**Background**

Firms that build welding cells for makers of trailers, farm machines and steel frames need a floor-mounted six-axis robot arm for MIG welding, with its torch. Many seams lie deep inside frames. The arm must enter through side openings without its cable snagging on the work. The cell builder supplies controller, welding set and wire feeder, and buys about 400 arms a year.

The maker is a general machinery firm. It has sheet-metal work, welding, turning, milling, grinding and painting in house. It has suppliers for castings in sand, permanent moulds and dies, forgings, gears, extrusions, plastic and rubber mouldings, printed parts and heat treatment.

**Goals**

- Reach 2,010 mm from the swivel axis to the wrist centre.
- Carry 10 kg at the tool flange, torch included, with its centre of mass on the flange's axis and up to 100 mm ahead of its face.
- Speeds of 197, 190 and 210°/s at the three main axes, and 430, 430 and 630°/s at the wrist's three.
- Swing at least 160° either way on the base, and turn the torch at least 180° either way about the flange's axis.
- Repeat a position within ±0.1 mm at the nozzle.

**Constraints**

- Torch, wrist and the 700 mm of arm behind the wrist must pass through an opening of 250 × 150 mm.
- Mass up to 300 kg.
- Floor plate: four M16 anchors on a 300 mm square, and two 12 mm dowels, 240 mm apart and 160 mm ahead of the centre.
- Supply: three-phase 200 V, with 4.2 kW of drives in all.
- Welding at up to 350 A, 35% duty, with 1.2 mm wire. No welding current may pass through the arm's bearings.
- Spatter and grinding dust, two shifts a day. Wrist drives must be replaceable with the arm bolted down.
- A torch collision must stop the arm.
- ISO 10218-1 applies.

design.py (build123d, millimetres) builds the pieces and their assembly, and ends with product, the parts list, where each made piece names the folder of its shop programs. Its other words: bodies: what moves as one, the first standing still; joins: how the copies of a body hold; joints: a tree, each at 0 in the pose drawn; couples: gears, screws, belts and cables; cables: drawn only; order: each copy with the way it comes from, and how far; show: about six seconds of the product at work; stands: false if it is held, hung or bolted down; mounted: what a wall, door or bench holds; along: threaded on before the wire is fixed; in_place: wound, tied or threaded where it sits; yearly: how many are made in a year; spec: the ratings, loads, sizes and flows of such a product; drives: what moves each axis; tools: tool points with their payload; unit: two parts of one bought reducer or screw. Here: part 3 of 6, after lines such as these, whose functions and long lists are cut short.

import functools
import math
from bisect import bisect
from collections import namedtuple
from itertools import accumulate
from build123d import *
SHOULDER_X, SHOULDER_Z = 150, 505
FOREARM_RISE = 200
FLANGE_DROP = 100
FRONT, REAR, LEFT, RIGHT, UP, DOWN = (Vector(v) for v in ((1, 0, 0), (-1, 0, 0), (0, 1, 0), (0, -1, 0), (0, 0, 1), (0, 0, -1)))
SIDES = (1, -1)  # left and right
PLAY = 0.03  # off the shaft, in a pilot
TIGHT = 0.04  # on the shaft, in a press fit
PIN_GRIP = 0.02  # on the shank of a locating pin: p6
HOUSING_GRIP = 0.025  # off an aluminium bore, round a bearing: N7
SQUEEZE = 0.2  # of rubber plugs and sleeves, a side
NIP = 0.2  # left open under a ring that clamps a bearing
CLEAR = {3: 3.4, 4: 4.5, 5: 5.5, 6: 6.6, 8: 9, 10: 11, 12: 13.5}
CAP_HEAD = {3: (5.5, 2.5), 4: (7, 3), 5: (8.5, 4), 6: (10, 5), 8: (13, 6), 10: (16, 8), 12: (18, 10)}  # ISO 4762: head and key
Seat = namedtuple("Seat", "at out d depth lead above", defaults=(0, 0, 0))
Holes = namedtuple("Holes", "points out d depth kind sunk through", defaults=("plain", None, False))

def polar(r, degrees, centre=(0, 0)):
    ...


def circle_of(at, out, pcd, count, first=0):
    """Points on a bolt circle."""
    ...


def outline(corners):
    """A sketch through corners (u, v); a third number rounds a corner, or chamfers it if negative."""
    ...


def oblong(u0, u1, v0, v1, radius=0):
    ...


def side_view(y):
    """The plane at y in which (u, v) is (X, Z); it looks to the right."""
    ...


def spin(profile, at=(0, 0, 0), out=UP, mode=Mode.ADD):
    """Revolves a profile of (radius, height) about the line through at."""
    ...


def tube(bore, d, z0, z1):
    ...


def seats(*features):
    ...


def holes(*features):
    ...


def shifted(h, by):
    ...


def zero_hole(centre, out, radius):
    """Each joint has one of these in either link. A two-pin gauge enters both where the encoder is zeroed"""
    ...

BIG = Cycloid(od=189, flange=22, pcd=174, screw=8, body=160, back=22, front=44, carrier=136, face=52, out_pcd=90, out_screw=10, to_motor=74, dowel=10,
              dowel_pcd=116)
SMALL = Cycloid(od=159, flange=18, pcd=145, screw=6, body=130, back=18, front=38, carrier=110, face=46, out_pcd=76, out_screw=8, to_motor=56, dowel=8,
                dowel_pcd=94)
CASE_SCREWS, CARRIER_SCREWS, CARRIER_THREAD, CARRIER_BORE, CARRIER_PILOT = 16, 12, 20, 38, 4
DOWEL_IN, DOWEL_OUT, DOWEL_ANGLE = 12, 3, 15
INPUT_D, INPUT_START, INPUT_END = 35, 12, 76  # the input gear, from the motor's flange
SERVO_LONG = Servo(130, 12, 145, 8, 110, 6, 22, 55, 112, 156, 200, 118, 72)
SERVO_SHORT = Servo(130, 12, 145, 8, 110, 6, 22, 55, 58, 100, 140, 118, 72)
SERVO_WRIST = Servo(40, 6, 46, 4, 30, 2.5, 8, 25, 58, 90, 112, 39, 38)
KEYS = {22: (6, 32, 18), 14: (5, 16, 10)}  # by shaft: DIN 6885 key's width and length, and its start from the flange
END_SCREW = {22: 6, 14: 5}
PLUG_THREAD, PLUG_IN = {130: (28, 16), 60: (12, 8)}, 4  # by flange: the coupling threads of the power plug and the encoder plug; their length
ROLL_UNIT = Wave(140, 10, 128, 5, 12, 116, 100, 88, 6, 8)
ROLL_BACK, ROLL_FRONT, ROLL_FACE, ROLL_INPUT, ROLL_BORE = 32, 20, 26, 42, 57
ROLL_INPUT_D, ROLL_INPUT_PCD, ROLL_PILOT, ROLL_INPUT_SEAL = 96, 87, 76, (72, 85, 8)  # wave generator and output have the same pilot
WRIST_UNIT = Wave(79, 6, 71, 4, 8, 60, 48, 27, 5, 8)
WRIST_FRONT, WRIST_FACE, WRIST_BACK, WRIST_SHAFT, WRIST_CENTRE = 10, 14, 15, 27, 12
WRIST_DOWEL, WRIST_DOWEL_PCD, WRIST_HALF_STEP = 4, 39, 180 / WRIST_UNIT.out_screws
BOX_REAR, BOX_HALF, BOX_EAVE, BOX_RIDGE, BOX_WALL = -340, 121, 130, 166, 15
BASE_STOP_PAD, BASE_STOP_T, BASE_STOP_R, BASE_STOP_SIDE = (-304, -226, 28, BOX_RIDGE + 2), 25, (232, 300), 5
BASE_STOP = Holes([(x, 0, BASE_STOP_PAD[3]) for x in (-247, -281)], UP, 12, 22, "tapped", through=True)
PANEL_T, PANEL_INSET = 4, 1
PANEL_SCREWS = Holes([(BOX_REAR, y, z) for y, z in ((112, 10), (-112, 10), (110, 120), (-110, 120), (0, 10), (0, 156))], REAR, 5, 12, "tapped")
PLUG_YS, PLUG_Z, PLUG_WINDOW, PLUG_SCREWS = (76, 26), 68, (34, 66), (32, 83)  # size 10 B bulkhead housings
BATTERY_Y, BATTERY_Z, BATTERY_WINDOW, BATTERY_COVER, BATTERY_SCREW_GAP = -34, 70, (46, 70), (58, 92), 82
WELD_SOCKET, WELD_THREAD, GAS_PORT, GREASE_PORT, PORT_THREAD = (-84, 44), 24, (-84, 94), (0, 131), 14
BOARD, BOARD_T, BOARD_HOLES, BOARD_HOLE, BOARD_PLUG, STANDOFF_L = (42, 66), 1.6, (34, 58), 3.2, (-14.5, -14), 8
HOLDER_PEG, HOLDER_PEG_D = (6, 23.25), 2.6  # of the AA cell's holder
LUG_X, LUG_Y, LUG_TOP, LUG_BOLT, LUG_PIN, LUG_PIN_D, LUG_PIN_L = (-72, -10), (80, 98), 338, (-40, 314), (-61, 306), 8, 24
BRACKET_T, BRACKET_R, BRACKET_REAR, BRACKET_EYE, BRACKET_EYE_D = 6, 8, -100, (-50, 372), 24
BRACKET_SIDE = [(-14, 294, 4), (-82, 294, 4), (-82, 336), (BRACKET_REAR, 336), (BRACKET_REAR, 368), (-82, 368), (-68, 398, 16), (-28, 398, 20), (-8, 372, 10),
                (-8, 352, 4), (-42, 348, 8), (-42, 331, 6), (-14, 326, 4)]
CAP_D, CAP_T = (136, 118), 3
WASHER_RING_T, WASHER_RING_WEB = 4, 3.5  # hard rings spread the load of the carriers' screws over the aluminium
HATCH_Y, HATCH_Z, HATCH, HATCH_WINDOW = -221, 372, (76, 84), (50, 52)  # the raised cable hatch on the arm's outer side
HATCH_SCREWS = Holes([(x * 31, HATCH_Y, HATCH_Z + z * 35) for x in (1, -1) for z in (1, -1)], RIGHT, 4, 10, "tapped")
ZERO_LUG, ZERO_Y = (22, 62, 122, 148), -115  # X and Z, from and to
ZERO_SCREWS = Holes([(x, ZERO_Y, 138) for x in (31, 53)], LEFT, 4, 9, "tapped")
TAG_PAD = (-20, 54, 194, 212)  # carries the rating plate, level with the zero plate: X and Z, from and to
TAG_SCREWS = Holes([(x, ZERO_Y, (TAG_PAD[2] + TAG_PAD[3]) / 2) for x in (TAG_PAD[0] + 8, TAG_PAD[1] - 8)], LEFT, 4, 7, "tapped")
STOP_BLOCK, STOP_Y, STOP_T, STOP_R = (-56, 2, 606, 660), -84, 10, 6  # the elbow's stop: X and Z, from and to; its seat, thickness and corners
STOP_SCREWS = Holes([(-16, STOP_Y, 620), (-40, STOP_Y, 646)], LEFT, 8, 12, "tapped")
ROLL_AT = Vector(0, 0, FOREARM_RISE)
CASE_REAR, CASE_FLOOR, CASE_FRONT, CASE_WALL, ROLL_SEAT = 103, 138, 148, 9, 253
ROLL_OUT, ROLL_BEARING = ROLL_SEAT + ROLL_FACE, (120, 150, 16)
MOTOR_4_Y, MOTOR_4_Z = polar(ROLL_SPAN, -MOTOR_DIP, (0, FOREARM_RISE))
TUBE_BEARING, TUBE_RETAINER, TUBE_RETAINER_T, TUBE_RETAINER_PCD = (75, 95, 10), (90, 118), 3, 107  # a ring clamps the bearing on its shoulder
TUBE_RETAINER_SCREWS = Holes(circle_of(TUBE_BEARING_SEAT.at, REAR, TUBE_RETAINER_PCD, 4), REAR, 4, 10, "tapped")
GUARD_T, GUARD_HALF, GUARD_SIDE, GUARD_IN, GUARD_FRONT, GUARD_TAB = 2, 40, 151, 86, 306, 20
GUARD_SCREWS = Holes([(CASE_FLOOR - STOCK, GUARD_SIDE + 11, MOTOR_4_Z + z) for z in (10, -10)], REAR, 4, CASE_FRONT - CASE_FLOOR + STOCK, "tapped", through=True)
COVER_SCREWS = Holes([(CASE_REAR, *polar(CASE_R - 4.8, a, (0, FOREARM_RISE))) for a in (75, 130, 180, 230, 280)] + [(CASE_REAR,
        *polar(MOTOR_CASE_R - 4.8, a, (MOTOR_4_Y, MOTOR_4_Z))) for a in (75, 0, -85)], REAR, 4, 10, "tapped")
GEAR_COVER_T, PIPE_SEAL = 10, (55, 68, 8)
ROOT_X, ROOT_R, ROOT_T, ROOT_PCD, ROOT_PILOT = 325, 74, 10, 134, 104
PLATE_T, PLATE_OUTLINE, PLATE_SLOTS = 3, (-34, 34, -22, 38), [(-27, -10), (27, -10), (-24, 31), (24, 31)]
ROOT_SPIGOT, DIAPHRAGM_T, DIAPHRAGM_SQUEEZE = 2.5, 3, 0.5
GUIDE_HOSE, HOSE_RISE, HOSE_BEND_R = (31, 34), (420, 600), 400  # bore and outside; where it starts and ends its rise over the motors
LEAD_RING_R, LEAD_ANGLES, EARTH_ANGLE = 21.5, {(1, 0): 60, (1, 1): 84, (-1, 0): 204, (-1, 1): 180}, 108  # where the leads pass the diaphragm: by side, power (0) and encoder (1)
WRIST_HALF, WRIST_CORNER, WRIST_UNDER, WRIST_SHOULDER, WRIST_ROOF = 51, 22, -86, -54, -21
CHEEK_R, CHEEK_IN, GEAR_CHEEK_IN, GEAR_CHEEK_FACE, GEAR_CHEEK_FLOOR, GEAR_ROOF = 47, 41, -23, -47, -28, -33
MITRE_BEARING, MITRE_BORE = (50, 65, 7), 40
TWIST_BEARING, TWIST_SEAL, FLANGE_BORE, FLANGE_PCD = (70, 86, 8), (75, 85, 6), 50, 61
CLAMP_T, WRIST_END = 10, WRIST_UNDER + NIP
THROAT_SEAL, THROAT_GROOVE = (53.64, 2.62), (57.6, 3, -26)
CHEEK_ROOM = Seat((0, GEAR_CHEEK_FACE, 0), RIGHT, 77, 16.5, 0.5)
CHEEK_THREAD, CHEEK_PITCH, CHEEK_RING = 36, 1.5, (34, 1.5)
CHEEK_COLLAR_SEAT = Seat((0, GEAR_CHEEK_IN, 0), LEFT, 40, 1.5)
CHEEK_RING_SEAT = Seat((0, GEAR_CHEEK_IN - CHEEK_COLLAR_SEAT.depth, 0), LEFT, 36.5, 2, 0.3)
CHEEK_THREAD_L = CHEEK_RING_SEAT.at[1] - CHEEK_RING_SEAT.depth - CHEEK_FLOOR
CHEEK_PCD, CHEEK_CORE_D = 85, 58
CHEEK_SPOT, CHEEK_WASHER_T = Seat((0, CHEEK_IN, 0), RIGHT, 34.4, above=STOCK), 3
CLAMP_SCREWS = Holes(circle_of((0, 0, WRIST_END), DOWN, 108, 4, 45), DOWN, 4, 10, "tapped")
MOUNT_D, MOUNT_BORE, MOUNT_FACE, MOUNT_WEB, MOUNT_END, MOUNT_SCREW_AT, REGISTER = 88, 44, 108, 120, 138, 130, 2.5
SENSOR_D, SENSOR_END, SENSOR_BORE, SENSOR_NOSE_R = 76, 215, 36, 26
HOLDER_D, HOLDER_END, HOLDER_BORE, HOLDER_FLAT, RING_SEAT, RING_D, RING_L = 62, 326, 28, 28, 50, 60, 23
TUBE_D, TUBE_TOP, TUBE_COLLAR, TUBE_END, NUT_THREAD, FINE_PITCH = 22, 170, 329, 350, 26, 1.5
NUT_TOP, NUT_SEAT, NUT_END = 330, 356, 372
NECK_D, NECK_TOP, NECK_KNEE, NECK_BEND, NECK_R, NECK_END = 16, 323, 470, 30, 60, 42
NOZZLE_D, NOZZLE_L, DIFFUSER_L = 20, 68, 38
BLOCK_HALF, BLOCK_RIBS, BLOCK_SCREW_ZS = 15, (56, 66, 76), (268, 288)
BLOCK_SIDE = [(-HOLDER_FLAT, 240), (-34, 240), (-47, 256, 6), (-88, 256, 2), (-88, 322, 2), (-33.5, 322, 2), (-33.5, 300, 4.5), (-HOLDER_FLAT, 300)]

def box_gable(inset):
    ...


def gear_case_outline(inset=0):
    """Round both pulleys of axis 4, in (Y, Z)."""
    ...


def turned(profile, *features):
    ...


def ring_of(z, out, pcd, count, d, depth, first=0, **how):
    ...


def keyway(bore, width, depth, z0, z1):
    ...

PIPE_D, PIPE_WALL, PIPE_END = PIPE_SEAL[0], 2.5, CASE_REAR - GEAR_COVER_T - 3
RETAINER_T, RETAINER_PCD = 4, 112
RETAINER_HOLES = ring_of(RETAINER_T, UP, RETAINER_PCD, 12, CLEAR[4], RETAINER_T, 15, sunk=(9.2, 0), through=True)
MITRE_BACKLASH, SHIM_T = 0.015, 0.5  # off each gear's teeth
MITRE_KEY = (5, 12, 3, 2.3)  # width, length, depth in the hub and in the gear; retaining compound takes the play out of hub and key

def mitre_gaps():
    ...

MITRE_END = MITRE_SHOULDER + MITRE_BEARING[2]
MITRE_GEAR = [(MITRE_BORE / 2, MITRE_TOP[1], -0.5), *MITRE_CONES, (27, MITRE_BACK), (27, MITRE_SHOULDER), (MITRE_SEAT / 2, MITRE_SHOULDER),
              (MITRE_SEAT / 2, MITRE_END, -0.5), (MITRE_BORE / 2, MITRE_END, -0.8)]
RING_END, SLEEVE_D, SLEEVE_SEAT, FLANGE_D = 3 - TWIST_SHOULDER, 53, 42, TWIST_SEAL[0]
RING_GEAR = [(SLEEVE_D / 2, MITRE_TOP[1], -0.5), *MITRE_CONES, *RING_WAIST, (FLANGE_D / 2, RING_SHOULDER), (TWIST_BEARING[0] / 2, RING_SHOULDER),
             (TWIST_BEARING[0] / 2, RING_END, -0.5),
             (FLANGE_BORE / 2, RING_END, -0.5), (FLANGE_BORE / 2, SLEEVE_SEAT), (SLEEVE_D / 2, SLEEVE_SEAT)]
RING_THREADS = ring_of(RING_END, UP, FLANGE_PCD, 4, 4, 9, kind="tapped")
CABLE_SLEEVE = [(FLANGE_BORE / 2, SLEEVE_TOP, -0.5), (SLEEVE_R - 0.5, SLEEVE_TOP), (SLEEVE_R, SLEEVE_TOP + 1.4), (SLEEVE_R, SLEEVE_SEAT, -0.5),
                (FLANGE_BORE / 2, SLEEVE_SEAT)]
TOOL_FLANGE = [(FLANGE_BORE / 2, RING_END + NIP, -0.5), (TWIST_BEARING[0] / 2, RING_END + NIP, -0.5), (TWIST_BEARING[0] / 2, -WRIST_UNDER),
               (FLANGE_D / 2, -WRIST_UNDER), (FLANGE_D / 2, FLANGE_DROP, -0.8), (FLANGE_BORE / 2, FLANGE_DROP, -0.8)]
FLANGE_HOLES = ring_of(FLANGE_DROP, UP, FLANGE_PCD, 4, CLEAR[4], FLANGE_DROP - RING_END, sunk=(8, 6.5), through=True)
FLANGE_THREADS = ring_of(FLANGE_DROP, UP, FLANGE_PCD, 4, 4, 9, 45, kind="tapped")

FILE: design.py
FLANGE_DOWEL = ring_of(FLANGE_DROP, UP, FLANGE_PCD, 1, 4, 6, 22.5, kind="reamed")
CAP_LIP = MITRE_END + GEAR_CHEEK_FACE
CAP_BORE = MITRE_BEARING[1] - HOUSING_GRIP
BEARING_CAP = [(CAP_BORE / 2, -6, -0.5), (CHEEK_ROOM.d / 2 - PLAY / 2, -6, -0.5), (CHEEK_ROOM.d / 2 - PLAY / 2, SHIM_T), (CHEEK_R, SHIM_T), (CHEEK_R, 4, -0.4),
               (30, 4, -0.4), (30, CAP_LIP), (CAP_BORE / 2, CAP_LIP)]
BEARING_CAP_HOLES = ring_of(4, UP, CHEEK_PCD, 6, CLEAR[3], 4, sunk=(6.9, 0), through=True)
HUB_L = 17
DRIVE_HUB = [(0, -2), (WRIST_CENTRE / 2 - PLAY / 2, -2, -0.4), (WRIST_CENTRE / 2 - PLAY / 2, 0), (MITRE_BORE / 2 - PLAY / 2, 0, -0.4),
             (MITRE_BORE / 2 - PLAY / 2, HUB_L, -0.8), (0, HUB_L)]
# The hub stays bonded in its gear. Its screws lie deep enough to back right out of the reducer behind the cheek's port.
DRIVE_HUB_HOLES = ring_of(HUB_L, UP, WRIST_UNIT.out_pcd, WRIST_UNIT.out_screws, CLEAR[5], HUB_L, WRIST_HALF_STEP, sunk=(9, 9.5), through=True)
HUB_KEY_Z = 8
PLUG_L, PLUG_NECK = CHEEK_RING_SEAT.depth + CHEEK_THREAD_L + 0.5, (CHEEK_RING[0] / 2 + 0.05, -CHEEK_RING_SEAT.depth, 0)
PLUG_COLLAR = (CHEEK_COLLAR_SEAT.d / 2 - 0.3, CHEEK_COLLAR_SEAT.depth)
CHEEK_PLUG = [(0, -PLUG_L), (CHEEK_THREAD / 2, -PLUG_L, -0.6), (CHEEK_THREAD / 2, PLUG_NECK[1]), PLUG_NECK[:2], PLUG_NECK[::2], (PLUG_COLLAR[0], 0),
              (*PLUG_COLLAR, -0.3), (0, PLUG_COLLAR[1])]
PLUG_KEY_HOLES = ring_of(PLUG_COLLAR[1], UP, 22, 2, 4, 3.5)  # for a pin key
WRIST_WASHER = [(9, 0), (CHEEK_SPOT.d / 2 - 0.1, 0, -0.3), (CHEEK_SPOT.d / 2 - 0.1, CHEEK_WASHER_T), (9, CHEEK_WASHER_T)]
WRIST_WASHER_HOLES = ring_of(CHEEK_WASHER_T, UP, WRIST_UNIT.out_pcd, WRIST_UNIT.out_screws, 5.3, CHEEK_WASHER_T, through=True)


def make_mitre_gear():
    with BuildPart() as gear:
        spin(MITRE_GEAR)
        mitre_gaps()
        keyway(MITRE_BORE, MITRE_KEY[0], MITRE_KEY[3], 0, MITRE_END)
    return gear.part


def make_ring_gear():
    with BuildPart() as gear:
        spin(RING_GEAR)
        mitre_gaps()
        holes(RING_THREADS)
    return gear.part


def make_cable_sleeve():
    return turned(CABLE_SLEEVE)


def make_cheek_plug():
    return turned(CHEEK_PLUG, PLUG_KEY_HOLES)


def make_wrist_washer_ring():
    return turned(WRIST_WASHER, WRIST_WASHER_HOLES)


def make_tool_flange():
    return turned(TOOL_FLANGE, FLANGE_HOLES, FLANGE_THREADS, FLANGE_DOWEL)


def make_bearing_cap():
    return turned(BEARING_CAP, BEARING_CAP_HOLES)


def key_shape(width, length, x, z):
    """A round-ended key or keyseat along Z, on the plane at x."""
    with BuildSketch(Plane.YZ.offset(x)) as sketch:
        with Locations((0, z)):
            SlotOverall(length, width, rotation=90)
    return sketch.sketch


def make_drive_hub():
    with BuildPart() as hub:
        spin(DRIVE_HUB)
        holes(DRIVE_HUB_HOLES)
        extrude(key_shape(*MITRE_KEY[:2], MITRE_BORE / 2 - MITRE_KEY[2], HUB_KEY_Z), 5, mode=Mode.SUBTRACT)
    return hub.part


# The torch.
def radial(z, r, angles, d, depth, **how):
    return [Holes([(*polar(r, a), z)], Vector(*polar(1, a), 0), d, depth, **how) for a in angles]


# A disc, and a bush round each screw, insulate the whole torch from the robot, so that no welding current can pass the wrist's bearings.
INSULATING_DISC = [(FLANGE_BORE / 2, FLANGE_DROP, -0.5), (FLANGE_D / 2 + PLAY, FLANGE_DROP), (FLANGE_D / 2 + PLAY, FLANGE_DROP - REGISTER, -0.5),
                   (MOUNT_D / 2, FLANGE_DROP - REGISTER, -0.5), (MOUNT_D / 2, MOUNT_FACE - REGISTER - NIP, -0.5), (FLANGE_D / 2 - PLAY, MOUNT_FACE - REGISTER - NIP),
                   (FLANGE_D / 2 - PLAY, MOUNT_FACE, -0.5), (FLANGE_BORE / 2, MOUNT_FACE, -0.5)]
TORCH_MOUNT = [(MOUNT_BORE / 2, MOUNT_FACE, -2), (FLANGE_D / 2, MOUNT_FACE), (FLANGE_D / 2, MOUNT_FACE - REGISTER, -0.5),
               (MOUNT_D / 2, MOUNT_FACE - REGISTER, -1), (MOUNT_D / 2, MOUNT_END, -3),
               (SENSOR_D / 2, MOUNT_END, -0.8), (SENSOR_D / 2, MOUNT_WEB), (MOUNT_BORE / 2, MOUNT_WEB, -0.5)]
BUSH_D, BUSH_L, BUSH_COLLAR = 6, 7, (9.5, 1.5)
MOUNT_HOLES = ring_of(MOUNT_WEB, UP, FLANGE_PCD, 4, BUSH_D + 0.2, MOUNT_WEB - MOUNT_FACE, 45, sunk=(10, 7.5), through=True)
DISC_HOLES = ring_of(MOUNT_FACE, UP, FLANGE_PCD, 4, MOUNT_HOLES.d, MOUNT_FACE - FLANGE_DROP, 45, through=True)
MOUNT_DOWEL = ring_of(MOUNT_FACE, DOWN, FLANGE_PCD, 1, 4, 4, 90, kind="reamed")
DISC_DOWELS = [Holes(h.points, -h.out, 4.1, 4.5) for h in (FLANGE_DOWEL, MOUNT_DOWEL)]
MOUNT_SET_SCREWS = radial(MOUNT_SCREW_AT, MOUNT_D / 2, (-30, 90, 210), 5, (MOUNT_D - SENSOR_D) / 2 + 1, kind="tapped", through=True)
MOUNT_ZERO = zero_hole((0, 0, MOUNT_FACE + 5), REAR, MOUNT_D / 2)
# Dowels carry the flange's angle on through disc and mount, diamond pins beside the close pilots through sensor and holder, and a key pin gives it to the neck
TORCH_DOWEL_L = 8
SENSOR_DOWEL = ring_of(MOUNT_WEB, UP, FLANGE_PCD, 1, 4, TORCH_DOWEL_L / 2, 202.5, kind="reamed")
HOLDER_DOWEL = ring_of(SENSOR_END, DOWN, 43, 1, 3, TORCH_DOWEL_L / 2, kind="reamed")
SENSOR_PILOT, HOLDER_PILOT = Seat((0, 0, MOUNT_WEB), UP, SENSOR_D), Seat((0, 0, SENSOR_END), DOWN, SENSOR_BORE)
HOLDER_TOP, HOLDER_BODY = SENSOR_END - 16, (SENSOR_END + RING_L, HOLDER_END - 1 - RING_L)
HOLDER_SPIGOT, HOLDER_GROOVE = SENSOR_BORE / 2 - PLAY / 2, (17, SENSOR_END - 8, SENSOR_END - 2)  # the groove takes the sensor's set screws: radius, from, to
HOLDER_SET_SCREWS = radial(SENSOR_END - 5, SENSOR_NOSE_R, (60, 180, 300), 5, SENSOR_NOSE_R - SENSOR_BORE / 2 + 1, kind="tapped", through=True)
TORCH_HOLDER = [(HOLDER_BORE / 2, HOLDER_TOP, -0.4), (HOLDER_SPIGOT, HOLDER_TOP, -0.8), (HOLDER_SPIGOT, HOLDER_GROOVE[1]), HOLDER_GROOVE[:2], HOLDER_GROOVE[::2],
                (HOLDER_SPIGOT, HOLDER_GROOVE[2]), (HOLDER_SPIGOT, SENSOR_END), (RING_SEAT / 2 - PLAY, SENSOR_END, -0.6), (RING_SEAT / 2 - PLAY, HOLDER_BODY[0]),
                (HOLDER_D / 2, HOLDER_BODY[0], -0.6), (HOLDER_D / 2, HOLDER_BODY[1], -0.6), (RING_SEAT / 2 - PLAY, HOLDER_BODY[1]),
                (RING_SEAT / 2 - PLAY, HOLDER_END, -0.6), (HOLDER_BORE / 2, HOLDER_END, -0.8)]
HOLDER_THREADS = Holes([(-HOLDER_FLAT, 0, z) for z in BLOCK_SCREW_ZS], REAR, 5, 8.5, "tapped")
SLEEVE_SET_SCREW = Holes([(-HOLDER_FLAT, 0, sum(BLOCK_SCREW_ZS) / 2)], REAR, 5, HOLDER_FLAT - HOLDER_BORE / 2 + 1, "tapped", through=True)
TORCH_RING = [(RING_SEAT / 2, 0, -0.5), (RING_D / 2, 0, -1), (RING_D / 2, RING_L, -1), (RING_SEAT / 2, RING_L, -0.5)]
RING_SET_SCREW = radial(RING_L / 2, RING_D / 2, (0,), 5, (RING_D - RING_SEAT) / 2 + 1, kind="tapped", through=True)
# The sleeve covers the inner tube from end to end. Both slide in and are bonded with heat-resisting epoxy, and a set screw bears on the sleeve's flat
INSULATOR_TOP, GLUE_GAP, SLEEVE_FLAT, SLEEVE_FLAT_W = TUBE_TOP + NIP, 0.05, HOLDER_BORE / 2 - 1, 6
INSULATOR = [(TUBE_D / 2, INSULATOR_TOP), (HOLDER_BORE / 2 - GLUE_GAP, INSULATOR_TOP, -1), (HOLDER_BORE / 2 - GLUE_GAP, HOLDER_END), (21, HOLDER_END),
             (21, TUBE_COLLAR, -0.5), (TUBE_D / 2, TUBE_COLLAR, -0.5)]
TUBE_RELIEF, TUBE_WAY, CABLE_THREAD = (NUT_THREAD / 2 - 1.2, TUBE_COLLAR + 6, TUBE_COLLAR + 9), 10.2, (12, 14)
# The cable's fitting is tightened by its hexagon before the sensor goes on. A screw through sleeve and tube locks its nose, and a boot covers both
FITTING_R, FITTING_HEX, FITTING_THREAD, LOCK_Z, BOOT_TOP = 12, (22, 12), 11, TUBE_TOP + 18, 144
FITTING_LOCK = radial(LOCK_Z, TUBE_D / 2, (0,), 4, (TUBE_D - TUBE_WAY) / 2 + 1, kind="tapped", through=True)[0]
LOCK_WAY = radial(LOCK_Z, HOLDER_BORE / 2, (0,), 4.2, (HOLDER_BORE - TUBE_D) / 2 + 1, through=True)[0]
# The nut draws the neck's 1 in 5 taper into the inner tube, which carries the current; an O-ring behind it keeps the gas in
TAPER, TAPER_TIP_R, TAPER_END, SOCKET_R, TUBE_COLLAR_D, NECK_RING = 5, 7.5, 343, 10, 29, (17.5, 1.5, 346.5)  # the O-ring: bore, cord, height
KEY_PIN = radial(TUBE_COLLAR + 3, TUBE_COLLAR_D / 2, (0,), 3, TORCH_DOWEL_L - 0.5, kind="reamed", through=True)[0]


def on_taper(z):
    return TAPER_TIP_R + (z - NECK_TOP) / (2 * TAPER), z


INNER_TUBE = [(CABLE_THREAD[0] / 2, TUBE_TOP), (TUBE_D / 2 - GLUE_GAP, TUBE_TOP, -0.6),
              (TUBE_D / 2 - GLUE_GAP, TUBE_COLLAR), (TUBE_COLLAR_D / 2, TUBE_COLLAR), (TUBE_COLLAR_D / 2, TUBE_RELIEF[1]), TUBE_RELIEF[:2], TUBE_RELIEF[::2],
              (NUT_THREAD / 2, TUBE_RELIEF[2]), (NUT_THREAD / 2, TUBE_END, -1.2), (SOCKET_R, TUBE_END, -0.6), (SOCKET_R, TAPER_END), on_taper(TAPER_END),
              on_taper(NECK_TOP - 2), (TUBE_WAY / 2, NECK_TOP - 2), (TUBE_WAY / 2, TUBE_TOP + CABLE_THREAD[1]), (CABLE_THREAD[0] / 2, TUBE_TOP + CABLE_THREAD[1])]
INSERT_R, INSERT_TOP, INSERT_END, NUT_WAY_R = 14.5, NUT_TOP + 6, NUT_SEAT + 3, NECK_D / 2 + 0.6
NUT_INSERT = [(NUT_THREAD / 2, INSERT_TOP), (INSERT_R + TIGHT, INSERT_TOP), (INSERT_R + TIGHT, INSERT_END, -0.8), (NUT_WAY_R, INSERT_END), (NUT_WAY_R, NUT_SEAT),
              (NUT_THREAD / 2 - 0.8, NUT_SEAT), (NUT_THREAD / 2 - 0.8, TUBE_END + 2), (NUT_THREAD / 2, TUBE_END + 2)]
HAND_NUT = [(INSERT_R + 1, NUT_TOP), (21.5, NUT_TOP, -1), (21.5, NUT_TOP + 8), (14, NUT_END, -1), (NUT_WAY_R, NUT_END, -0.4), (NUT_WAY_R, INSERT_END),
            (INSERT_R, INSERT_END), (INSERT_R, INSERT_TOP, -0.5), (INSERT_R + 1, INSERT_TOP)]
NECK_TANGENT, NECK_THREAD = NECK_R * math.tan(math.radians(NECK_BEND / 2)), (10, 11)
# From the neck's end onward
DIFFUSER_D, DIFFUSER_RELIEF, TIP_THREAD = 10.4, (4.3, -2, 0), (6, 9)
NOZZLE_THREAD, NOZZLE_PITCH, THREAD_END, SEAT_RELIEF, COLLAR_R = 12, 1, 17, (5.25, 2, 4), 7
DIFFUSER = [(2.5, -9), (NECK_THREAD[0] / 2, -9, -0.8), (NECK_THREAD[0] / 2, DIFFUSER_RELIEF[1]), DIFFUSER_RELIEF[:2], DIFFUSER_RELIEF[::2], (COLLAR_R, 0),
            (COLLAR_R, SEAT_RELIEF[1]), SEAT_RELIEF[:2], SEAT_RELIEF[::2], (NOZZLE_THREAD / 2, SEAT_RELIEF[2]), (NOZZLE_THREAD / 2, THREAD_END),
            (DIFFUSER_D / 2, THREAD_END + 1), (DIFFUSER_D / 2, DIFFUSER_L, -0.5),
            (TIP_THREAD[0] / 2, DIFFUSER_L), (TIP_THREAD[0] / 2, DIFFUSER_L - TIP_THREAD[1]), (2.5, DIFFUSER_L - TIP_THREAD[1])]
GAS_HOLES = radial(23, DIFFUSER_D / 2, (0, 90, 180, 270), 2, 4, through=True)
DIFFUSER_FLATS = (9, DIFFUSER_L - 10, DIFFUSER_L)  # for a spanner: across, from, to


def spanner_flats(across, z0, z1):
    for s in SIDES:
        extrude(Plane.XY.offset(z0) * oblong(s * across / 2, s * across, -across, across), z1 - z0, mode=Mode.SUBTRACT)


def make_insulating_disc():
    return turned(INSULATING_DISC, DISC_HOLES, *DISC_DOWELS)


def make_torch_mount():
    return turned(TORCH_MOUNT, MOUNT_HOLES, MOUNT_DOWEL, SENSOR_DOWEL, MOUNT_ZERO, *MOUNT_SET_SCREWS)


def make_torch_holder():
    with BuildPart() as holder:
        spin(TORCH_HOLDER)
        split(bisect_by=Plane.YZ.offset(-HOLDER_FLAT))
        holes(HOLDER_THREADS, SLEEVE_SET_SCREW, HOLDER_DOWEL)
    return holder.part


def make_torch_ring():
    return turned(TORCH_RING, *RING_SET_SCREW)


def make_insulating_sleeve():
    with BuildPart() as sleeve:
        spin(INSULATOR)
        z = SLEEVE_SET_SCREW.points[0][2]
        extrude(Plane.YZ.offset(-SLEEVE_FLAT) * oblong(-10, 10, z - SLEEVE_FLAT_W / 2, z + SLEEVE_FLAT_W / 2), -2, mode=Mode.SUBTRACT)
        holes(LOCK_WAY)
    return sleeve.part


def make_inner_tube():
    return turned(INNER_TUBE, KEY_PIN, FITTING_LOCK)


def make_nut_insert():
    return turned(NUT_INSERT)


def make_hand_nut():
    return turned(HAND_NUT)


def make_diffuser():
    with BuildPart() as diffuser:
        spin(DIFFUSER)
        spanner_flats(*DIFFUSER_FLATS)
        holes(*GAS_HOLES)
    return diffuser.part


NECK_MOUTH = Pos(0, 0, NECK_KNEE) * Rot(0, -NECK_BEND, 0) * Pos(0, 0, NECK_END)


# ================================================================ milled pieces
BLOCK_HOLES = Holes([(BLOCK_SIDE[3][0], 0, z) for z in BLOCK_SCREW_ZS], REAR, CLEAR[5], -BLOCK_SIDE[3][0] - HOLDER_FLAT,
                    sunk=(9.5, -BLOCK_SIDE[3][0] - HOLDER_FLAT - 13), through=True)
RIB_W, RIB_DEPTH = 4, 2.5


def make_torch_block():
    """The ribbed block behind the holder, which carries a seam sensor or a wire brake."""
    with BuildPart() as block:
        extrude(Plane.XZ * outline(BLOCK_SIDE), BLOCK_HALF, both=True)
        with Locations(*[(-x, s * BLOCK_HALF, 290) for x in BLOCK_RIBS for s in (1, -1)]):
            Box(RIB_W, 2 * RIB_DEPTH, 90, mode=Mode.SUBTRACT)
        holes(BLOCK_HOLES)
    return block.part


GEAR_COVER_FACE = CASE_REAR - GEAR_COVER_T
GEAR_COVER_HOLES = Holes(shifted(COVER_SCREWS, GEAR_COVER_T), REAR, CLEAR[4], GEAR_COVER_T, sunk=(7.6, 4), through=True)
GEAR_COVER_SEATS = [Seat(ROLL_AT + FRONT * GEAR_COVER_FACE, REAR, PIPE_SEAL[1], PIPE_SEAL[2], 0.6),
                    Seat(ROLL_AT + FRONT * GEAR_COVER_FACE, REAR, PIPE_D + 4, GEAR_COVER_T)]
ADAPTER_T, ADAPTER_X, ADAPTER_HALF, ADAPTER_W, ADAPTER_FOOT = 3, 38, 35, 40, 60  # the adapter's bracket
FEEDER_SOCKET = Holes([(65, 0, ADAPTER_HALF + ADAPTER_T)], UP, PORT_THREAD + 0.5, ADAPTER_T, through=True)  # for a wire feeder's motor, tacho and gas valve
ADAPTER_SCREWS = Holes([(GEAR_COVER_FACE, y, FOREARM_RISE + z) for y in (11, -11) for z in (53, -53)], REAR, 4, 6.1, "tapped")


def make_gear_cover():
    with BuildPart() as cover:
        extrude(Plane.YZ.offset(CASE_REAR) * gear_case_outline(), GEAR_COVER_T, dir=REAR)
        seats(*GEAR_COVER_SEATS)
        holes(GEAR_COVER_HOLES, ADAPTER_SCREWS)
    return cover.part


CLAMP_FACE = WRIST_UNDER - CLAMP_T
CLAMP_HOLES = Holes(shifted(CLAMP_SCREWS, CLAMP_T + NIP), DOWN, CLEAR[4], CLAMP_T, sunk=(8, 4.5), through=True)
CLAMP_ZERO = zero_hole((0, 0, CLAMP_FACE + CLAMP_T / 2), REAR, WRIST_HALF)
CLAMP_SEATS = [Seat((0, 0, CLAMP_FACE), DOWN, TWIST_SEAL[1], TWIST_SEAL[2], 0.6), Seat((0, 0, CLAMP_FACE), DOWN, 80, CLAMP_T)]


def make_clamp_ring():
    with BuildPart() as ring:
        extrude(Plane.XY.offset(CLAMP_FACE) * oblong(-WRIST_HALF, WRIST_HALF, -WRIST_HALF, WRIST_HALF, WRIST_CORNER), CLAMP_T)
        seats(*CLAMP_SEATS)
        holes(CLAMP_HOLES, CLAMP_ZERO)
    return ring.part


# ================================================================ sheet pieces, flat on z = 0
PANEL = Plane((BOX_REAR, 0, 0), x_dir=RIGHT, z_dir=REAR)


def grid(centre, size, z=0):
    return [(centre[0] + u * size[0] / 2, centre[1] + v * size[1] / 2, z) for u in (1, -1) for v in (1, -1)]


PLUG_THREADS = Holes([p for u in PLUG_YS for p in grid((u, PLUG_Z), PLUG_SCREWS, PANEL_T)], UP, 4, PANEL_T, "tapped", through=True)
BATTERY_THREADS = Holes([(BATTERY_Y, BATTERY_Z + s * BATTERY_SCREW_GAP / 2, PANEL_T) for s in (1, -1)], UP, 3, PANEL_T, "tapped", through=True)


def rounds(points, d):
    with Locations(*[tuple(p)[:2] for p in points]):
        Circle(d / 2, mode=Mode.SUBTRACT)


def plate(sketch, thickness, *features):
    with BuildPart() as piece:
        extrude(sketch, thickness, dir=UP)
        holes(*features)
    return piece.part


def panel_flat():
    with BuildSketch() as flat:
        add(outline(box_gable(PANEL_INSET)))
        with Locations(*[(u, PLUG_Z) for u in PLUG_YS]):
            RectangleRounded(*PLUG_WINDOW, 3, mode=Mode.SUBTRACT)
        with Locations((BATTERY_Y, BATTERY_Z)):
            RectangleRounded(*BATTERY_WINDOW, 2, mode=Mode.SUBTRACT)
        rounds([WELD_SOCKET], WELD_THREAD + 0.5)
        rounds([GAS_PORT, GREASE_PORT], PORT_THREAD + 0.5)
        rounds([p[1:] for p in PANEL_SCREWS.points], CLEAR[5])
    return flat.sketch


def make_connector_panel():
    return plate(panel_flat(), PANEL_T, PLUG_THREADS, BATTERY_THREADS)


BATTERY_COVER_T = 1.5
BOARD_STUDS = Holes(grid((0, 0), BOARD_HOLES, BATTERY_COVER_T), UP, 4.2, BATTERY_COVER_T, through=True)


def battery_cover_flat():
    with BuildSketch() as flat:
        RectangleRounded(*BATTERY_COVER, 4)
        rounds([(0, s * BATTERY_SCREW_GAP / 2) for s in (1, -1)], CLEAR[3])
    return flat.sketch


def make_battery_cover():
    return plate(battery_cover_flat(), BATTERY_COVER_T, BOARD_STUDS)


def make_battery_board():
    with BuildSketch() as flat:
        Rectangle(*BOARD)
        rounds(BOARD_STUDS.points, BOARD_HOLE)
        rounds([HOLDER_PEG, -Vector(HOLDER_PEG)], HOLDER_PEG_D)
    return plate(flat.sketch, BOARD_T)


def cap_flat(d):
    with BuildSketch() as flat:
        Circle(d / 2)
        rounds([polar(d / 2 - 6, a) for a in range(45, 360, 90)], CLEAR[4])
    return flat.sketch


def make_shoulder_cap():
    return plate(cap_flat(CAP_D[0]), CAP_T)


def make_elbow_cap():
    return plate(cap_flat(CAP_D[1]), CAP_T)


def washer_ring_flat(u):
    hole = CLEAR[u.out_screw]
    return ring_flat(u.out_pcd - 2 * u.out_screw, u.out_pcd + hole + 2 * WASHER_RING_WEB, circle_of((0, 0, 0), UP, u.out_pcd, CARRIER_SCREWS), hole)


def make_shoulder_washer_ring():
    return plate(washer_ring_flat(BIG), WASHER_RING_T)


def make_elbow_washer_ring():
    return plate(washer_ring_flat(SMALL), WASHER_RING_T)


def hatch_flat():
    with BuildSketch() as flat:
        RectangleRounded(*HATCH, 8)
        rounds([(x, z - HATCH_Z) for x, _, z in HATCH_SCREWS.points], CLEAR[4])
        rounds([(0, 0)], CLEAR[6])
    return flat.sketch


def make_hatch_cover():
    return plate(hatch_flat(), CAP_T)

ZERO_MID = ((ZERO_LUG[0] + ZERO_LUG[1]) / 2, ZERO_SCREWS.points[0][2])
# The plate passes over the turret's web as the arm presses the front buffer, so its screws lie flush
ZERO_HOLES = Holes([(x - ZERO_MID[0], 0, CAP_T) for x, _, _ in ZERO_SCREWS.points], UP, 5, CAP_T, sunk=(9, 0), through=True)


def zero_flat():
    """The shoulder's zero mark: a tag with a notch."""
    with BuildSketch() as flat:
        add(outline([(-18, -12, 2), (-2.5, -12), (0, -7), (2.5, -12), (18, -12, 2), (18, 8, 2), (-18, 8, 2)]))
    return flat.sketch


def make_zero_plate():
    return plate(zero_flat(), CAP_T, ZERO_HOLES)


TAG_T, TAG_MID = 1.5, Vector(TAG_SCREWS.points[0]) / 2 + Vector(TAG_SCREWS.points[1]) / 2


def tag_flat():
    with BuildSketch() as flat:
        RectangleRounded(TAG_PAD[1] - TAG_PAD[0] - 2, TAG_PAD[3] - TAG_PAD[2] - 2, 3)
        rounds([(x - TAG_MID.X, 0) for x, _, _ in TAG_SCREWS.points], CLEAR[4])
    return flat.sketch


def make_rating_plate():
    return plate(tag_flat(), TAG_T)


STOP_MID = ((STOP_BLOCK[0] + STOP_BLOCK[1]) / 2, (STOP_BLOCK[2] + STOP_BLOCK[3]) / 2)
STOP_HOLES = Holes([(x - STOP_MID[0], z - STOP_MID[1], STOP_T) for x, _, z in STOP_SCREWS.points], UP, CLEAR[8], STOP_T, through=True)


def stop_flat():
    with BuildSketch() as flat:
        RectangleRounded(STOP_BLOCK[1] - STOP_BLOCK[0], STOP_BLOCK[3] - STOP_BLOCK[2], STOP_R)
    return flat.sketch


def make_elbow_stop():
    return plate(stop_flat(), STOP_T, STOP_HOLES)


BASE_STOP_MID = (BASE_STOP.points[0][0] + BASE_STOP.points[1][0]) / 2
BASE_STOP_HOLES = Holes([(x - BASE_STOP_MID, 0, BASE_STOP_T) for x, _, _ in BASE_STOP.points], UP, CLEAR[12], BASE_STOP_T, through=True)


def swivel_stop_flat():
    """A wedge whose sides point at the swivel's axis."""
    (inner, outer), a = BASE_STOP_R, BASE_STOP_SIDE
    return outline([(*polar(r, 180 + turn, (-BASE_STOP_MID, 0)), 3) for r, turn in ((inner, -a), (inner, a), (outer, a), (outer, -a))])


def make_swivel_stop():
    return plate(swivel_stop_flat(), BASE_STOP_T, BASE_STOP_HOLES)


def ring_flat(bore, d, points=(), hole=0):
    with BuildSketch() as flat:
        Circle(d / 2)
        rounds([(0, 0)], bore)
        if points:
            rounds(points, hole)
    return flat.sketch


RETAINER_FLAT = (ROLL_UNIT.output + 0.5, ROLL_BEARING[0] + 7)
TUBE_RETAINER_FLAT = (*TUBE_RETAINER, circle_of((0, 0, 0), UP, TUBE_RETAINER_PCD, len(TUBE_RETAINER_SCREWS.points)), CLEAR[4])
MITRE_SHIM = (CHEEK_ROOM.d + 0.4, 2 * CHEEK_R, BEARING_CAP_HOLES.points, CLEAR[3])
RING_SHIM = (TWIST_BEARING[0] + 0.4, FLANGE_D)


def make_bearing_retainer():
    return plate(ring_flat(*RETAINER_FLAT), RETAINER_T, RETAINER_HOLES)


def make_tube_retainer():
    return plate(ring_flat(*TUBE_RETAINER_FLAT), TUBE_RETAINER_T)


def diaphragm_flat():
    """It grips the guide hose, the wrist motors' four leads and the earth lead."""
    with BuildSketch() as flat:
        add(ring_flat(GUIDE_HOSE[1] - 2 * SQUEEZE, ROOT_PILOT - 1, [polar(LEAD_RING_R, a) for a in LEAD_ANGLES.values()], 5 - SQUEEZE))
        rounds([polar(LEAD_RING_R, EARTH_ANGLE)], 4 - SQUEEZE)
    return flat.sketch


def make_root_diaphragm():
    return plate(diaphragm_flat(), DIAPHRAGM_T)


def make_mitre_shim():
    return plate(ring_flat(*MITRE_SHIM), SHIM_T)


def make_ring_shim():
    return plate(ring_flat(*RING_SHIM), SHIM_T)


def motor_plate_flat():
    with BuildSketch() as flat:
        add(oblong(*PLATE_OUTLINE, 4))
        rounds([(0, 0)], SERVO_WRIST.spigot + 0.3)
        rounds([polar(SERVO_WRIST.pcd / 2, a) for a in range(45, 360, 90)], CLEAR[4])
        with Locations(*PLATE_SLOTS):
            SlotCenterToCenter(4, CLEAR[4], mode=Mode.SUBTRACT)
    return flat.sketch


def make_motor_plate():
    return plate(motor_plate_flat(), PLATE_T)


def make_lifting_bracket():
    """A U of plate behind motor 1, with an eye in each side."""
    t, r, y = BRACKET_T, BRACKET_R, LUG_Y[1]
    with BuildPart() as bracket:
        with BuildSketch(side_view(y + t)):
            add(outline(BRACKET_SIDE))
            rounds([BRACKET_EYE], BRACKET_EYE_D)
            rounds([LUG_BOLT], CLEAR[12])
            rounds([LUG_PIN], LUG_PIN_D + 0.2)
        extrude(amount=2 * (y + t))
        extrude(outline([(0, y + t), (BRACKET_REAR, y + t, r + t), (BRACKET_REAR, -y - t, r + t), (0, -y - t), (0, -y), (BRACKET_REAR + t, -y, r),
                         (BRACKET_REAR + t, y, r), (0, y)]), SHOULDER_Z, mode=Mode.INTERSECT)
    return bracket.part


def make_adapter_bracket():
    """A hat of plate that holds the torch cable's adapter behind the gear cover. Z is measured from axis 4."""
    t, x, z, face = ADAPTER_T, ADAPTER_X, ADAPTER_HALF, GEAR_COVER_FACE
    half = [(x, z + t, 2 * t), (face - t, z + t, t), (face - t, ADAPTER_FOOT), (face, ADAPTER_FOOT), (face, z, 2 * t), (x + t, z, t)]
    with BuildPart() as bracket:
        extrude(Plane.XZ * outline([*half, *[(u, -v, *rounded) for u, v, *rounded in half[::-1]]]), ADAPTER_W / 2, both=True)
        holes(Holes([(x, 0, 0)], REAR, WELD_THREAD + 0.5, t, through=True), FEEDER_SOCKET,
              Holes([p - ROLL_AT for p in shifted(ADAPTER_SCREWS, t)], REAR, CLEAR[4], t, through=True))
    return bracket.part


GUARD_REAR, GUARD_TAB_HALF, GUARD_LEAD, GUARD_SLOT = CASE_FRONT + 10, 24, (267, 116), (70, 26)  # both plugs stand out through the slot
GUARD_PAD_X, GUARD_PAD_D, GUARD_PAD_H, GUARD_STUD = 200, 16, 6, (6, 18)  # a buffer props the guard on the motor, and its stud stands out of the side


def make_motor_guard():
    """A channel over motor 4, with a foot on the gear case. Z is measured from the motor's axis."""
    t, y, z = GUARD_T, GUARD_SIDE, GUARD_HALF
    with BuildPart() as guard:
        extrude(Plane.YZ.offset(GUARD_REAR) * outline([(GUARD_IN, z), (y + t, z, 2 * t), (y + t, -z, 2 * t), (GUARD_IN, -z), (GUARD_IN, t - z), (y, t - z, t),
                                                       (y, z - t, t), (GUARD_IN, z - t)]), GUARD_FRONT - GUARD_REAR)
        extrude(outline([(GUARD_REAR, y), (CASE_FRONT, y, 2 * t), (CASE_FRONT, y + GUARD_TAB), (CASE_FRONT + t, y + GUARD_TAB), (CASE_FRONT + t, y + t, t),
                         (GUARD_REAR, y + t)]), GUARD_TAB_HALF, both=True)
        holes(Holes([(CASE_FRONT + t, v, w - MOTOR_4_Z) for _, v, w in GUARD_SCREWS.points], FRONT, CLEAR[4], t, through=True),
              Holes([(GUARD_PAD_X, y + t, 0)], LEFT, CLEAR[GUARD_STUD[0]], t, through=True))
        with BuildSketch(Plane.XY.offset(-z)):
            with Locations(GUARD_LEAD):
                SlotOverall(*GUARD_SLOT)
        extrude(amount=t, mode=Mode.SUBTRACT)
    return guard.part


# ================================================================ bought units
def cap_screw(m, length):
    d, key = CAP_HEAD[m]
    with BuildPart() as screw:
        spin([(0, -length), (m / 2, -length), (m / 2, 0), (d / 2, 0), (d / 2, m, -m / 10), (0, m)])
        hex_socket(key, m, m / 2)
    return screw.part


def hex_socket(key, z, depth):
    with BuildSketch(Plane.XY.offset(z)) as socket:
        RegularPolygon(key / 2, 6, major_radius=False)
    extrude(socket.sketch, -depth, mode=Mode.SUBTRACT)


def countersunk_screw(m, length):
    with BuildPart() as screw:
        spin([(0, -length), (m / 2, -length), (m / 2, -0.62 * m), (1.12 * m, 0), (0, 0)])
        hex_socket(m * 2 / 3, 0, m / 3)
    return screw.part


def set_screw(m, length):
    with BuildPart() as screw:
        spin(tube(0, m, -length, 0))
        hex_socket(m / 2, 0, min(m, length) / 2)
    return screw.part


@functools.cache
def screw(standard, m, length):
    return {"ISO4762": cap_screw, "ISO10642": countersunk_screw, "ISO4026": set_screw}[standard](m, length)


def ring(bore, d, z0, z1):
    return turned(tube(bore, d, z0, z1))


def o_ring(bore, cord=2):
    with BuildPart() as seal:
        Torus((bore + cord) / 2, cord / 2)
    return seal.part


def o_ring_groove(d, z):
    spin(tube(d - 3, d + 2, z - 1.4, z + 1.4), mode=Mode.SUBTRACT)


def lip_seal(shaft, d, width):
    """Its lip is drawn at its free size, inside the shaft's."""
    r, h = shaft / 2, (d - shaft) / 2
    return turned([(r + a * h, b * width) for a, b in ((0.25, 0), (1, 0), (1, 1), (0.75, 1), (0.75, 0.28), (0.4, 0.28), (0.4, 0.9), (0.2, 0.9), (-0.12, 0.72),
                                                       (0.2, 0.28))])


def throat_seal():
    """A four-lipped ring, as it lies in its groove before the sleeve goes in."""
    cord = THROAT_SEAL[1]
    with BuildPart() as seal:
        with BuildSketch(Plane.XZ):
            with Locations(((THROAT_GROOVE[0] - cord) / 2 + 0.1, 0)):
                Rectangle(0.7 * cord, 0.7 * cord)
                with GridLocations(0.6 * cord, 0.6 * cord, 2, 2):
                    Circle(0.2 * cord)
        revolve(axis=Axis.Z)
    return seal.part


def bearing_ring(size, inner):
    """One ring of a sealed bearing; the two meet in the middle of the section."""
    bore, d, width = size
    mid = (bore + d) / 4
    land, way = (bore / 2 + (d - bore) / 6, -1) if inner else (d / 2 - (d - bore) / 6, 1)
    seat = (bore if inner else d) / 2
    return turned([(seat, 0, -0.3), (land, 0), (land, 0.6), (mid + way * 0.03, 0.6), (mid + way * 0.03, width - 0.6), (land, width - 0.6), (land, width),
                   (seat, width, -0.3)])


def parallel_key(width, length):
    with BuildPart() as key:
        extrude(key_shape(width, length, 0, 0), width)
    return key.part


def key_floor(shaft):
    return shaft / 2 - {22: 3.5, 14: 3}[shaft]


def key_middle(shaft):
    return KEYS[shaft][2] + KEYS[shaft][1] / 2


def carrier_threads(u):
    return ring_of(u.face, UP, u.out_pcd, CARRIER_SCREWS, u.out_screw, CARRIER_THREAD, kind="tapped", through=True)


def cycloid_case(u):
    """The pin ring, with the outer races of the two main bearings."""
    with BuildPart() as case:
        r, body = u.carrier / 2 + 0.05, u.body / 2 - PLAY / 2
        spin([(r, -u.back), (body, -u.back, -1), (body, 0), (u.od / 2, 0), (u.od / 2, u.flange, -1), (body, u.flange), (body, u.front, -1), (r, u.front),
              (r, u.flange + 2), (r + 3, u.flange + 2), (r + 3, -2), (r, -2)])
        o_ring_groove(u.body, -u.back / 2)
        holes(ring_of(u.flange, UP, u.pcd, CASE_SCREWS, CLEAR[u.screw], u.flange, 180 / CASE_SCREWS, through=True))
    return case.part


def cycloid_carrier(u):
    """The carrier with its cycloid discs, crankshafts and planet gears."""
    r = u.carrier / 2 - PLAY / 2
    return turned([(CARRIER_BORE / 2, 2 - u.back), (r, 2 - u.back), (r, -1.9), (r + 2.5, -1.9), (r + 2.5, u.flange + 1.9), (r, u.flange + 1.9),
                   (r, u.face, -0.8), (CARRIER_BORE / 2, u.face)], carrier_threads(u),
                  ring_of(u.face, UP, u.dowel_pcd, 1, u.dowel + PLAY, DOWEL_OUT + 0.5, DOWEL_ANGLE))


def diamond_pin(h, head):
    """A locating pin for that hole. Its head is relieved along X, so that it bears only along Y."""
    r, shank = h.d / 2, (h.d + PIN_GRIP) / 2
    with BuildPart() as pin:
        spin([(0, 0), (r, 0), (r, head, -head / 3), (0, head)])
        extrude(outline([(0.7 * r, 0), (0, 1.4 * r), (-0.7 * r, 0), (0, -1.4 * r)]), head, mode=Mode.INTERSECT)
        spin([(0, -h.depth), (shank, -h.depth, -0.3), (shank, 0), (0, 0)])
    return pin.part


def input_gear():
    """Keyed on the motor's shaft and held by an end screw; z = 0 is the motor's flange."""
    m = SERVO_LONG
    with BuildPart() as gear:
        spin([(m.shaft / 2, INPUT_START, -0.5), (INPUT_D / 2, INPUT_START, -1), (INPUT_D / 2, INPUT_END, -1), (6, INPUT_END), (6, INPUT_END - 7),
              (3.3, INPUT_END - 7), (3.3, m.shaft_l), (m.shaft / 2, m.shaft_l)])
        keyway(m.shaft, KEYS[m.shaft][0], 2.8, INPUT_START, m.shaft_l)
    return gear.part


def servo_screws(m):
    return ring_of(0, UP, m.pcd, 4, CLEAR[m.screw], m.flange, 45, through=True) if m.square > 60 else ring_of(0, UP, m.pcd, 4, m.screw, m.flange, 45,
            kind="tapped", through=True)


def servo_stator(m):
    """Flange, front bearing, lip seal and wound stator."""
    h, k = m.square / 2, m.square / 130
    quarter = [(h, 30 * k), (57 * k, 40.5 * k), (44 * k, 40.5 * k), (40.5 * k, 44 * k), (40.5 * k, 57 * k), (30 * k, h)]
    fluted = [p for c, s in ((1, 0), (0, 1), (-1, 0), (0, -1)) for p in ((c * u - s * v, s * u + c * v) for u, v in quarter)]
    with BuildPart() as stator:
        with BuildSketch():
            Rectangle(m.square, m.square)
            Circle(m.pcd / 2 + 1.15 * m.screw, mode=Mode.INTERSECT)
        extrude(amount=-m.flange)
        extrude(outline(fluted), -m.stack)
        with Locations((0, 0, 22 * k - m.stack)):  # the joint between stack and end bell
            Box(2 * m.square, 2 * m.square, 1.5 * k, mode=Mode.SUBTRACT)
        spin(tube(0, m.square * 0.88, -m.stack, -m.flange))
        spin([(0, 0), (m.spigot / 2 - PLAY / 2, 0), (m.spigot / 2 - PLAY / 2, m.spigot_h, -0.5), (0, m.spigot_h)])
        spin([(0, m.spigot_h), (0, -m.stack), (0.56 * h, -m.stack), (0.56 * h, -m.flange - 4), (m.shaft * 0.6 + 0.05, -m.flange - 4),
              (m.shaft * 0.6 + 0.05, m.spigot_h)], mode=Mode.SUBTRACT)
        if m.square > 100:
            o_ring_groove(m.spigot, m.spigot_h / 2)
        holes(servo_screws(m))
    return stator.part


def servo_socket(m):
    """Where the power lead and the encoder lead leave a motor, and which way."""
    reach, mid = m.square / 2 + (15 if m.square > 100 else 4), -(m.stack + m.brake) / 2
    side = LEFT if m is SERVO_SHORT else FRONT
    return (Vector(reach, 0, mid), FRONT), (side * (m.cap_d / 2 + (10 if m.square > 100 else 4)) + DOWN * (m.length - 0.11 * m.square), side)


def socket_thread(m, which):
    """Where a plug is screwed on; the wrist motors have flying leads."""
    at, out = servo_socket(m)[which]
    return [Holes([at], out, PLUG_THREAD[m.square][which], PLUG_IN + 1, through=True)] if m.square in PLUG_THREAD else []


def plug_outlet(d):
    return Vector(1.1 * d, 0, max(0.85 * d, 13))


def servo_plug(d):
    """A keyed angle plug with its coupling ring; the lead leaves along +X."""
    top = plug_outlet(d).Z + 0.45 * d
    with BuildPart() as plug:
        spin([(0, -PLUG_IN), (d / 2, -PLUG_IN), (d / 2, 0), (0.6 * d, 0), (0.6 * d, 0.4 * d), (d / 2, 0.4 * d), (d / 2, top, 0.12 * d), (0, top)])
        spin(tube(0, 0.62 * d, -plug_outlet(d).X, 0), plug_outlet(d), FRONT)
    return plug.part


def servo_brake(m):
    """Spring-applied brake and rear bearing, with the power socket."""
    k, (power, _) = m.square / 130, servo_socket(m)[0]
    with BuildPart() as brake:
        spin([(m.shaft * 0.6 + 0.05, -m.stack), (m.brake_d / 2, -m.stack, -2 * k), (m.brake_d / 2, -m.brake, 8 * k), (m.shaft * 0.6 + 0.05, -m.brake),
              (m.shaft * 0.6 + 0.05, 14 * k - m.brake), (0.36 * m.square, 14 * k - m.brake),
              (0.36 * m.square, 22 * k - m.brake), (m.shaft * 0.6 + 0.05, 22 * k - m.brake)])
        extrude(Plane.YZ.offset(power.X) * oblong(-24 * k, 24 * k, power.Z - 18 * k, power.Z + 18 * k, 5 * k), 0.4 * m.square - power.X)
        holes(*socket_thread(m, 0))
    return brake.part


def servo_encoder(m):
    k, (plug, side) = m.square / 130, servo_socket(m)[1]
    with BuildPart() as encoder:
        spin([(m.cap_d / 2 - 3, -m.brake), (m.cap_d / 2 + (6 if m.square > 100 else 0), -m.brake), (m.cap_d / 2, -m.brake - 9 * k),
              (m.cap_d / 2, -m.length, 5 * k), (0, -m.length), (0, 3 - m.length), (m.cap_d / 2 - 3, 3 - m.length)])
        spin(tube(0.7 * m.shaft, m.cap_d - 5, -m.brake - 14, -m.brake - 12.4))  # its reading board
        spin([(0, 0), (11 * k + 1, 0, -0.5), (11 * k + 1, m.cap_d / 2 - 2 - plug.dot(side)), (0, m.cap_d / 2 - 2 - plug.dot(side))], plug, side)
        holes(*socket_thread(m, 1))
    return encoder.part


def servo_end_thread(m):
    return Holes([(0, 0, m.shaft_l)], UP, END_SCREW[m.shaft], 14, "tapped", through=True)


def servo_rotor(m):
    """Shaft, magnets, brake disc and code disc."""
    r, journal, k, drum = m.shaft / 2 - 0.005, m.shaft * 0.6, m.square / 130, 0.28 * m.square - 0.5
    with BuildPart() as rotor:
        spin([(0, m.shaft_l), (r, m.shaft_l, -0.5), (r, 5), (journal, 5), (journal, -m.flange - 4.1), (drum, -m.flange - 4.1), (drum, 0.1 - m.stack),
              (journal, 0.1 - m.stack), (journal, 22 * k - m.brake - 0.3), (0.35 * m.square, 22 * k - m.brake - 0.3),
              (0.35 * m.square, 14 * k - m.brake + 0.3), (journal, 14 * k - m.brake + 0.3), (journal, -m.brake - 10), (m.cap_d / 2 - 6, -m.brake - 10),
              (m.cap_d / 2 - 6, -m.brake - 11.5), (0, -m.brake - 11.5)])
        if m.shaft in KEYS:
            extrude(key_shape(*KEYS[m.shaft][:2], key_floor(m.shaft), key_middle(m.shaft)), 6, mode=Mode.SUBTRACT)
            holes(servo_end_thread(m))
        else:
            shaft_flat(m.shaft, 8, m.shaft_l)
    return rotor.part


def shaft_flat(d, z0, z1):
    extrude(Plane.XY.offset(z0) * oblong(d / 2 - 0.5, d, -d, d), z1 - z0, mode=Mode.SUBTRACT)


ROLL_OUT_THREADS = ring_of(ROLL_FACE, UP, ROLL_UNIT.out_pcd, ROLL_UNIT.out_screws, 6, 11, 22.5, kind="tapped", through=True)
ROLL_IN_THREADS = ring_of(-ROLL_INPUT, DOWN, ROLL_INPUT_PCD, 6, 4, 8, kind="tapped", through=True)
WRIST_OUT_THREADS = ring_of(WRIST_FACE, UP, WRIST_UNIT.out_pcd, WRIST_UNIT.out_screws, 5, 9.5, kind="tapped", through=True)
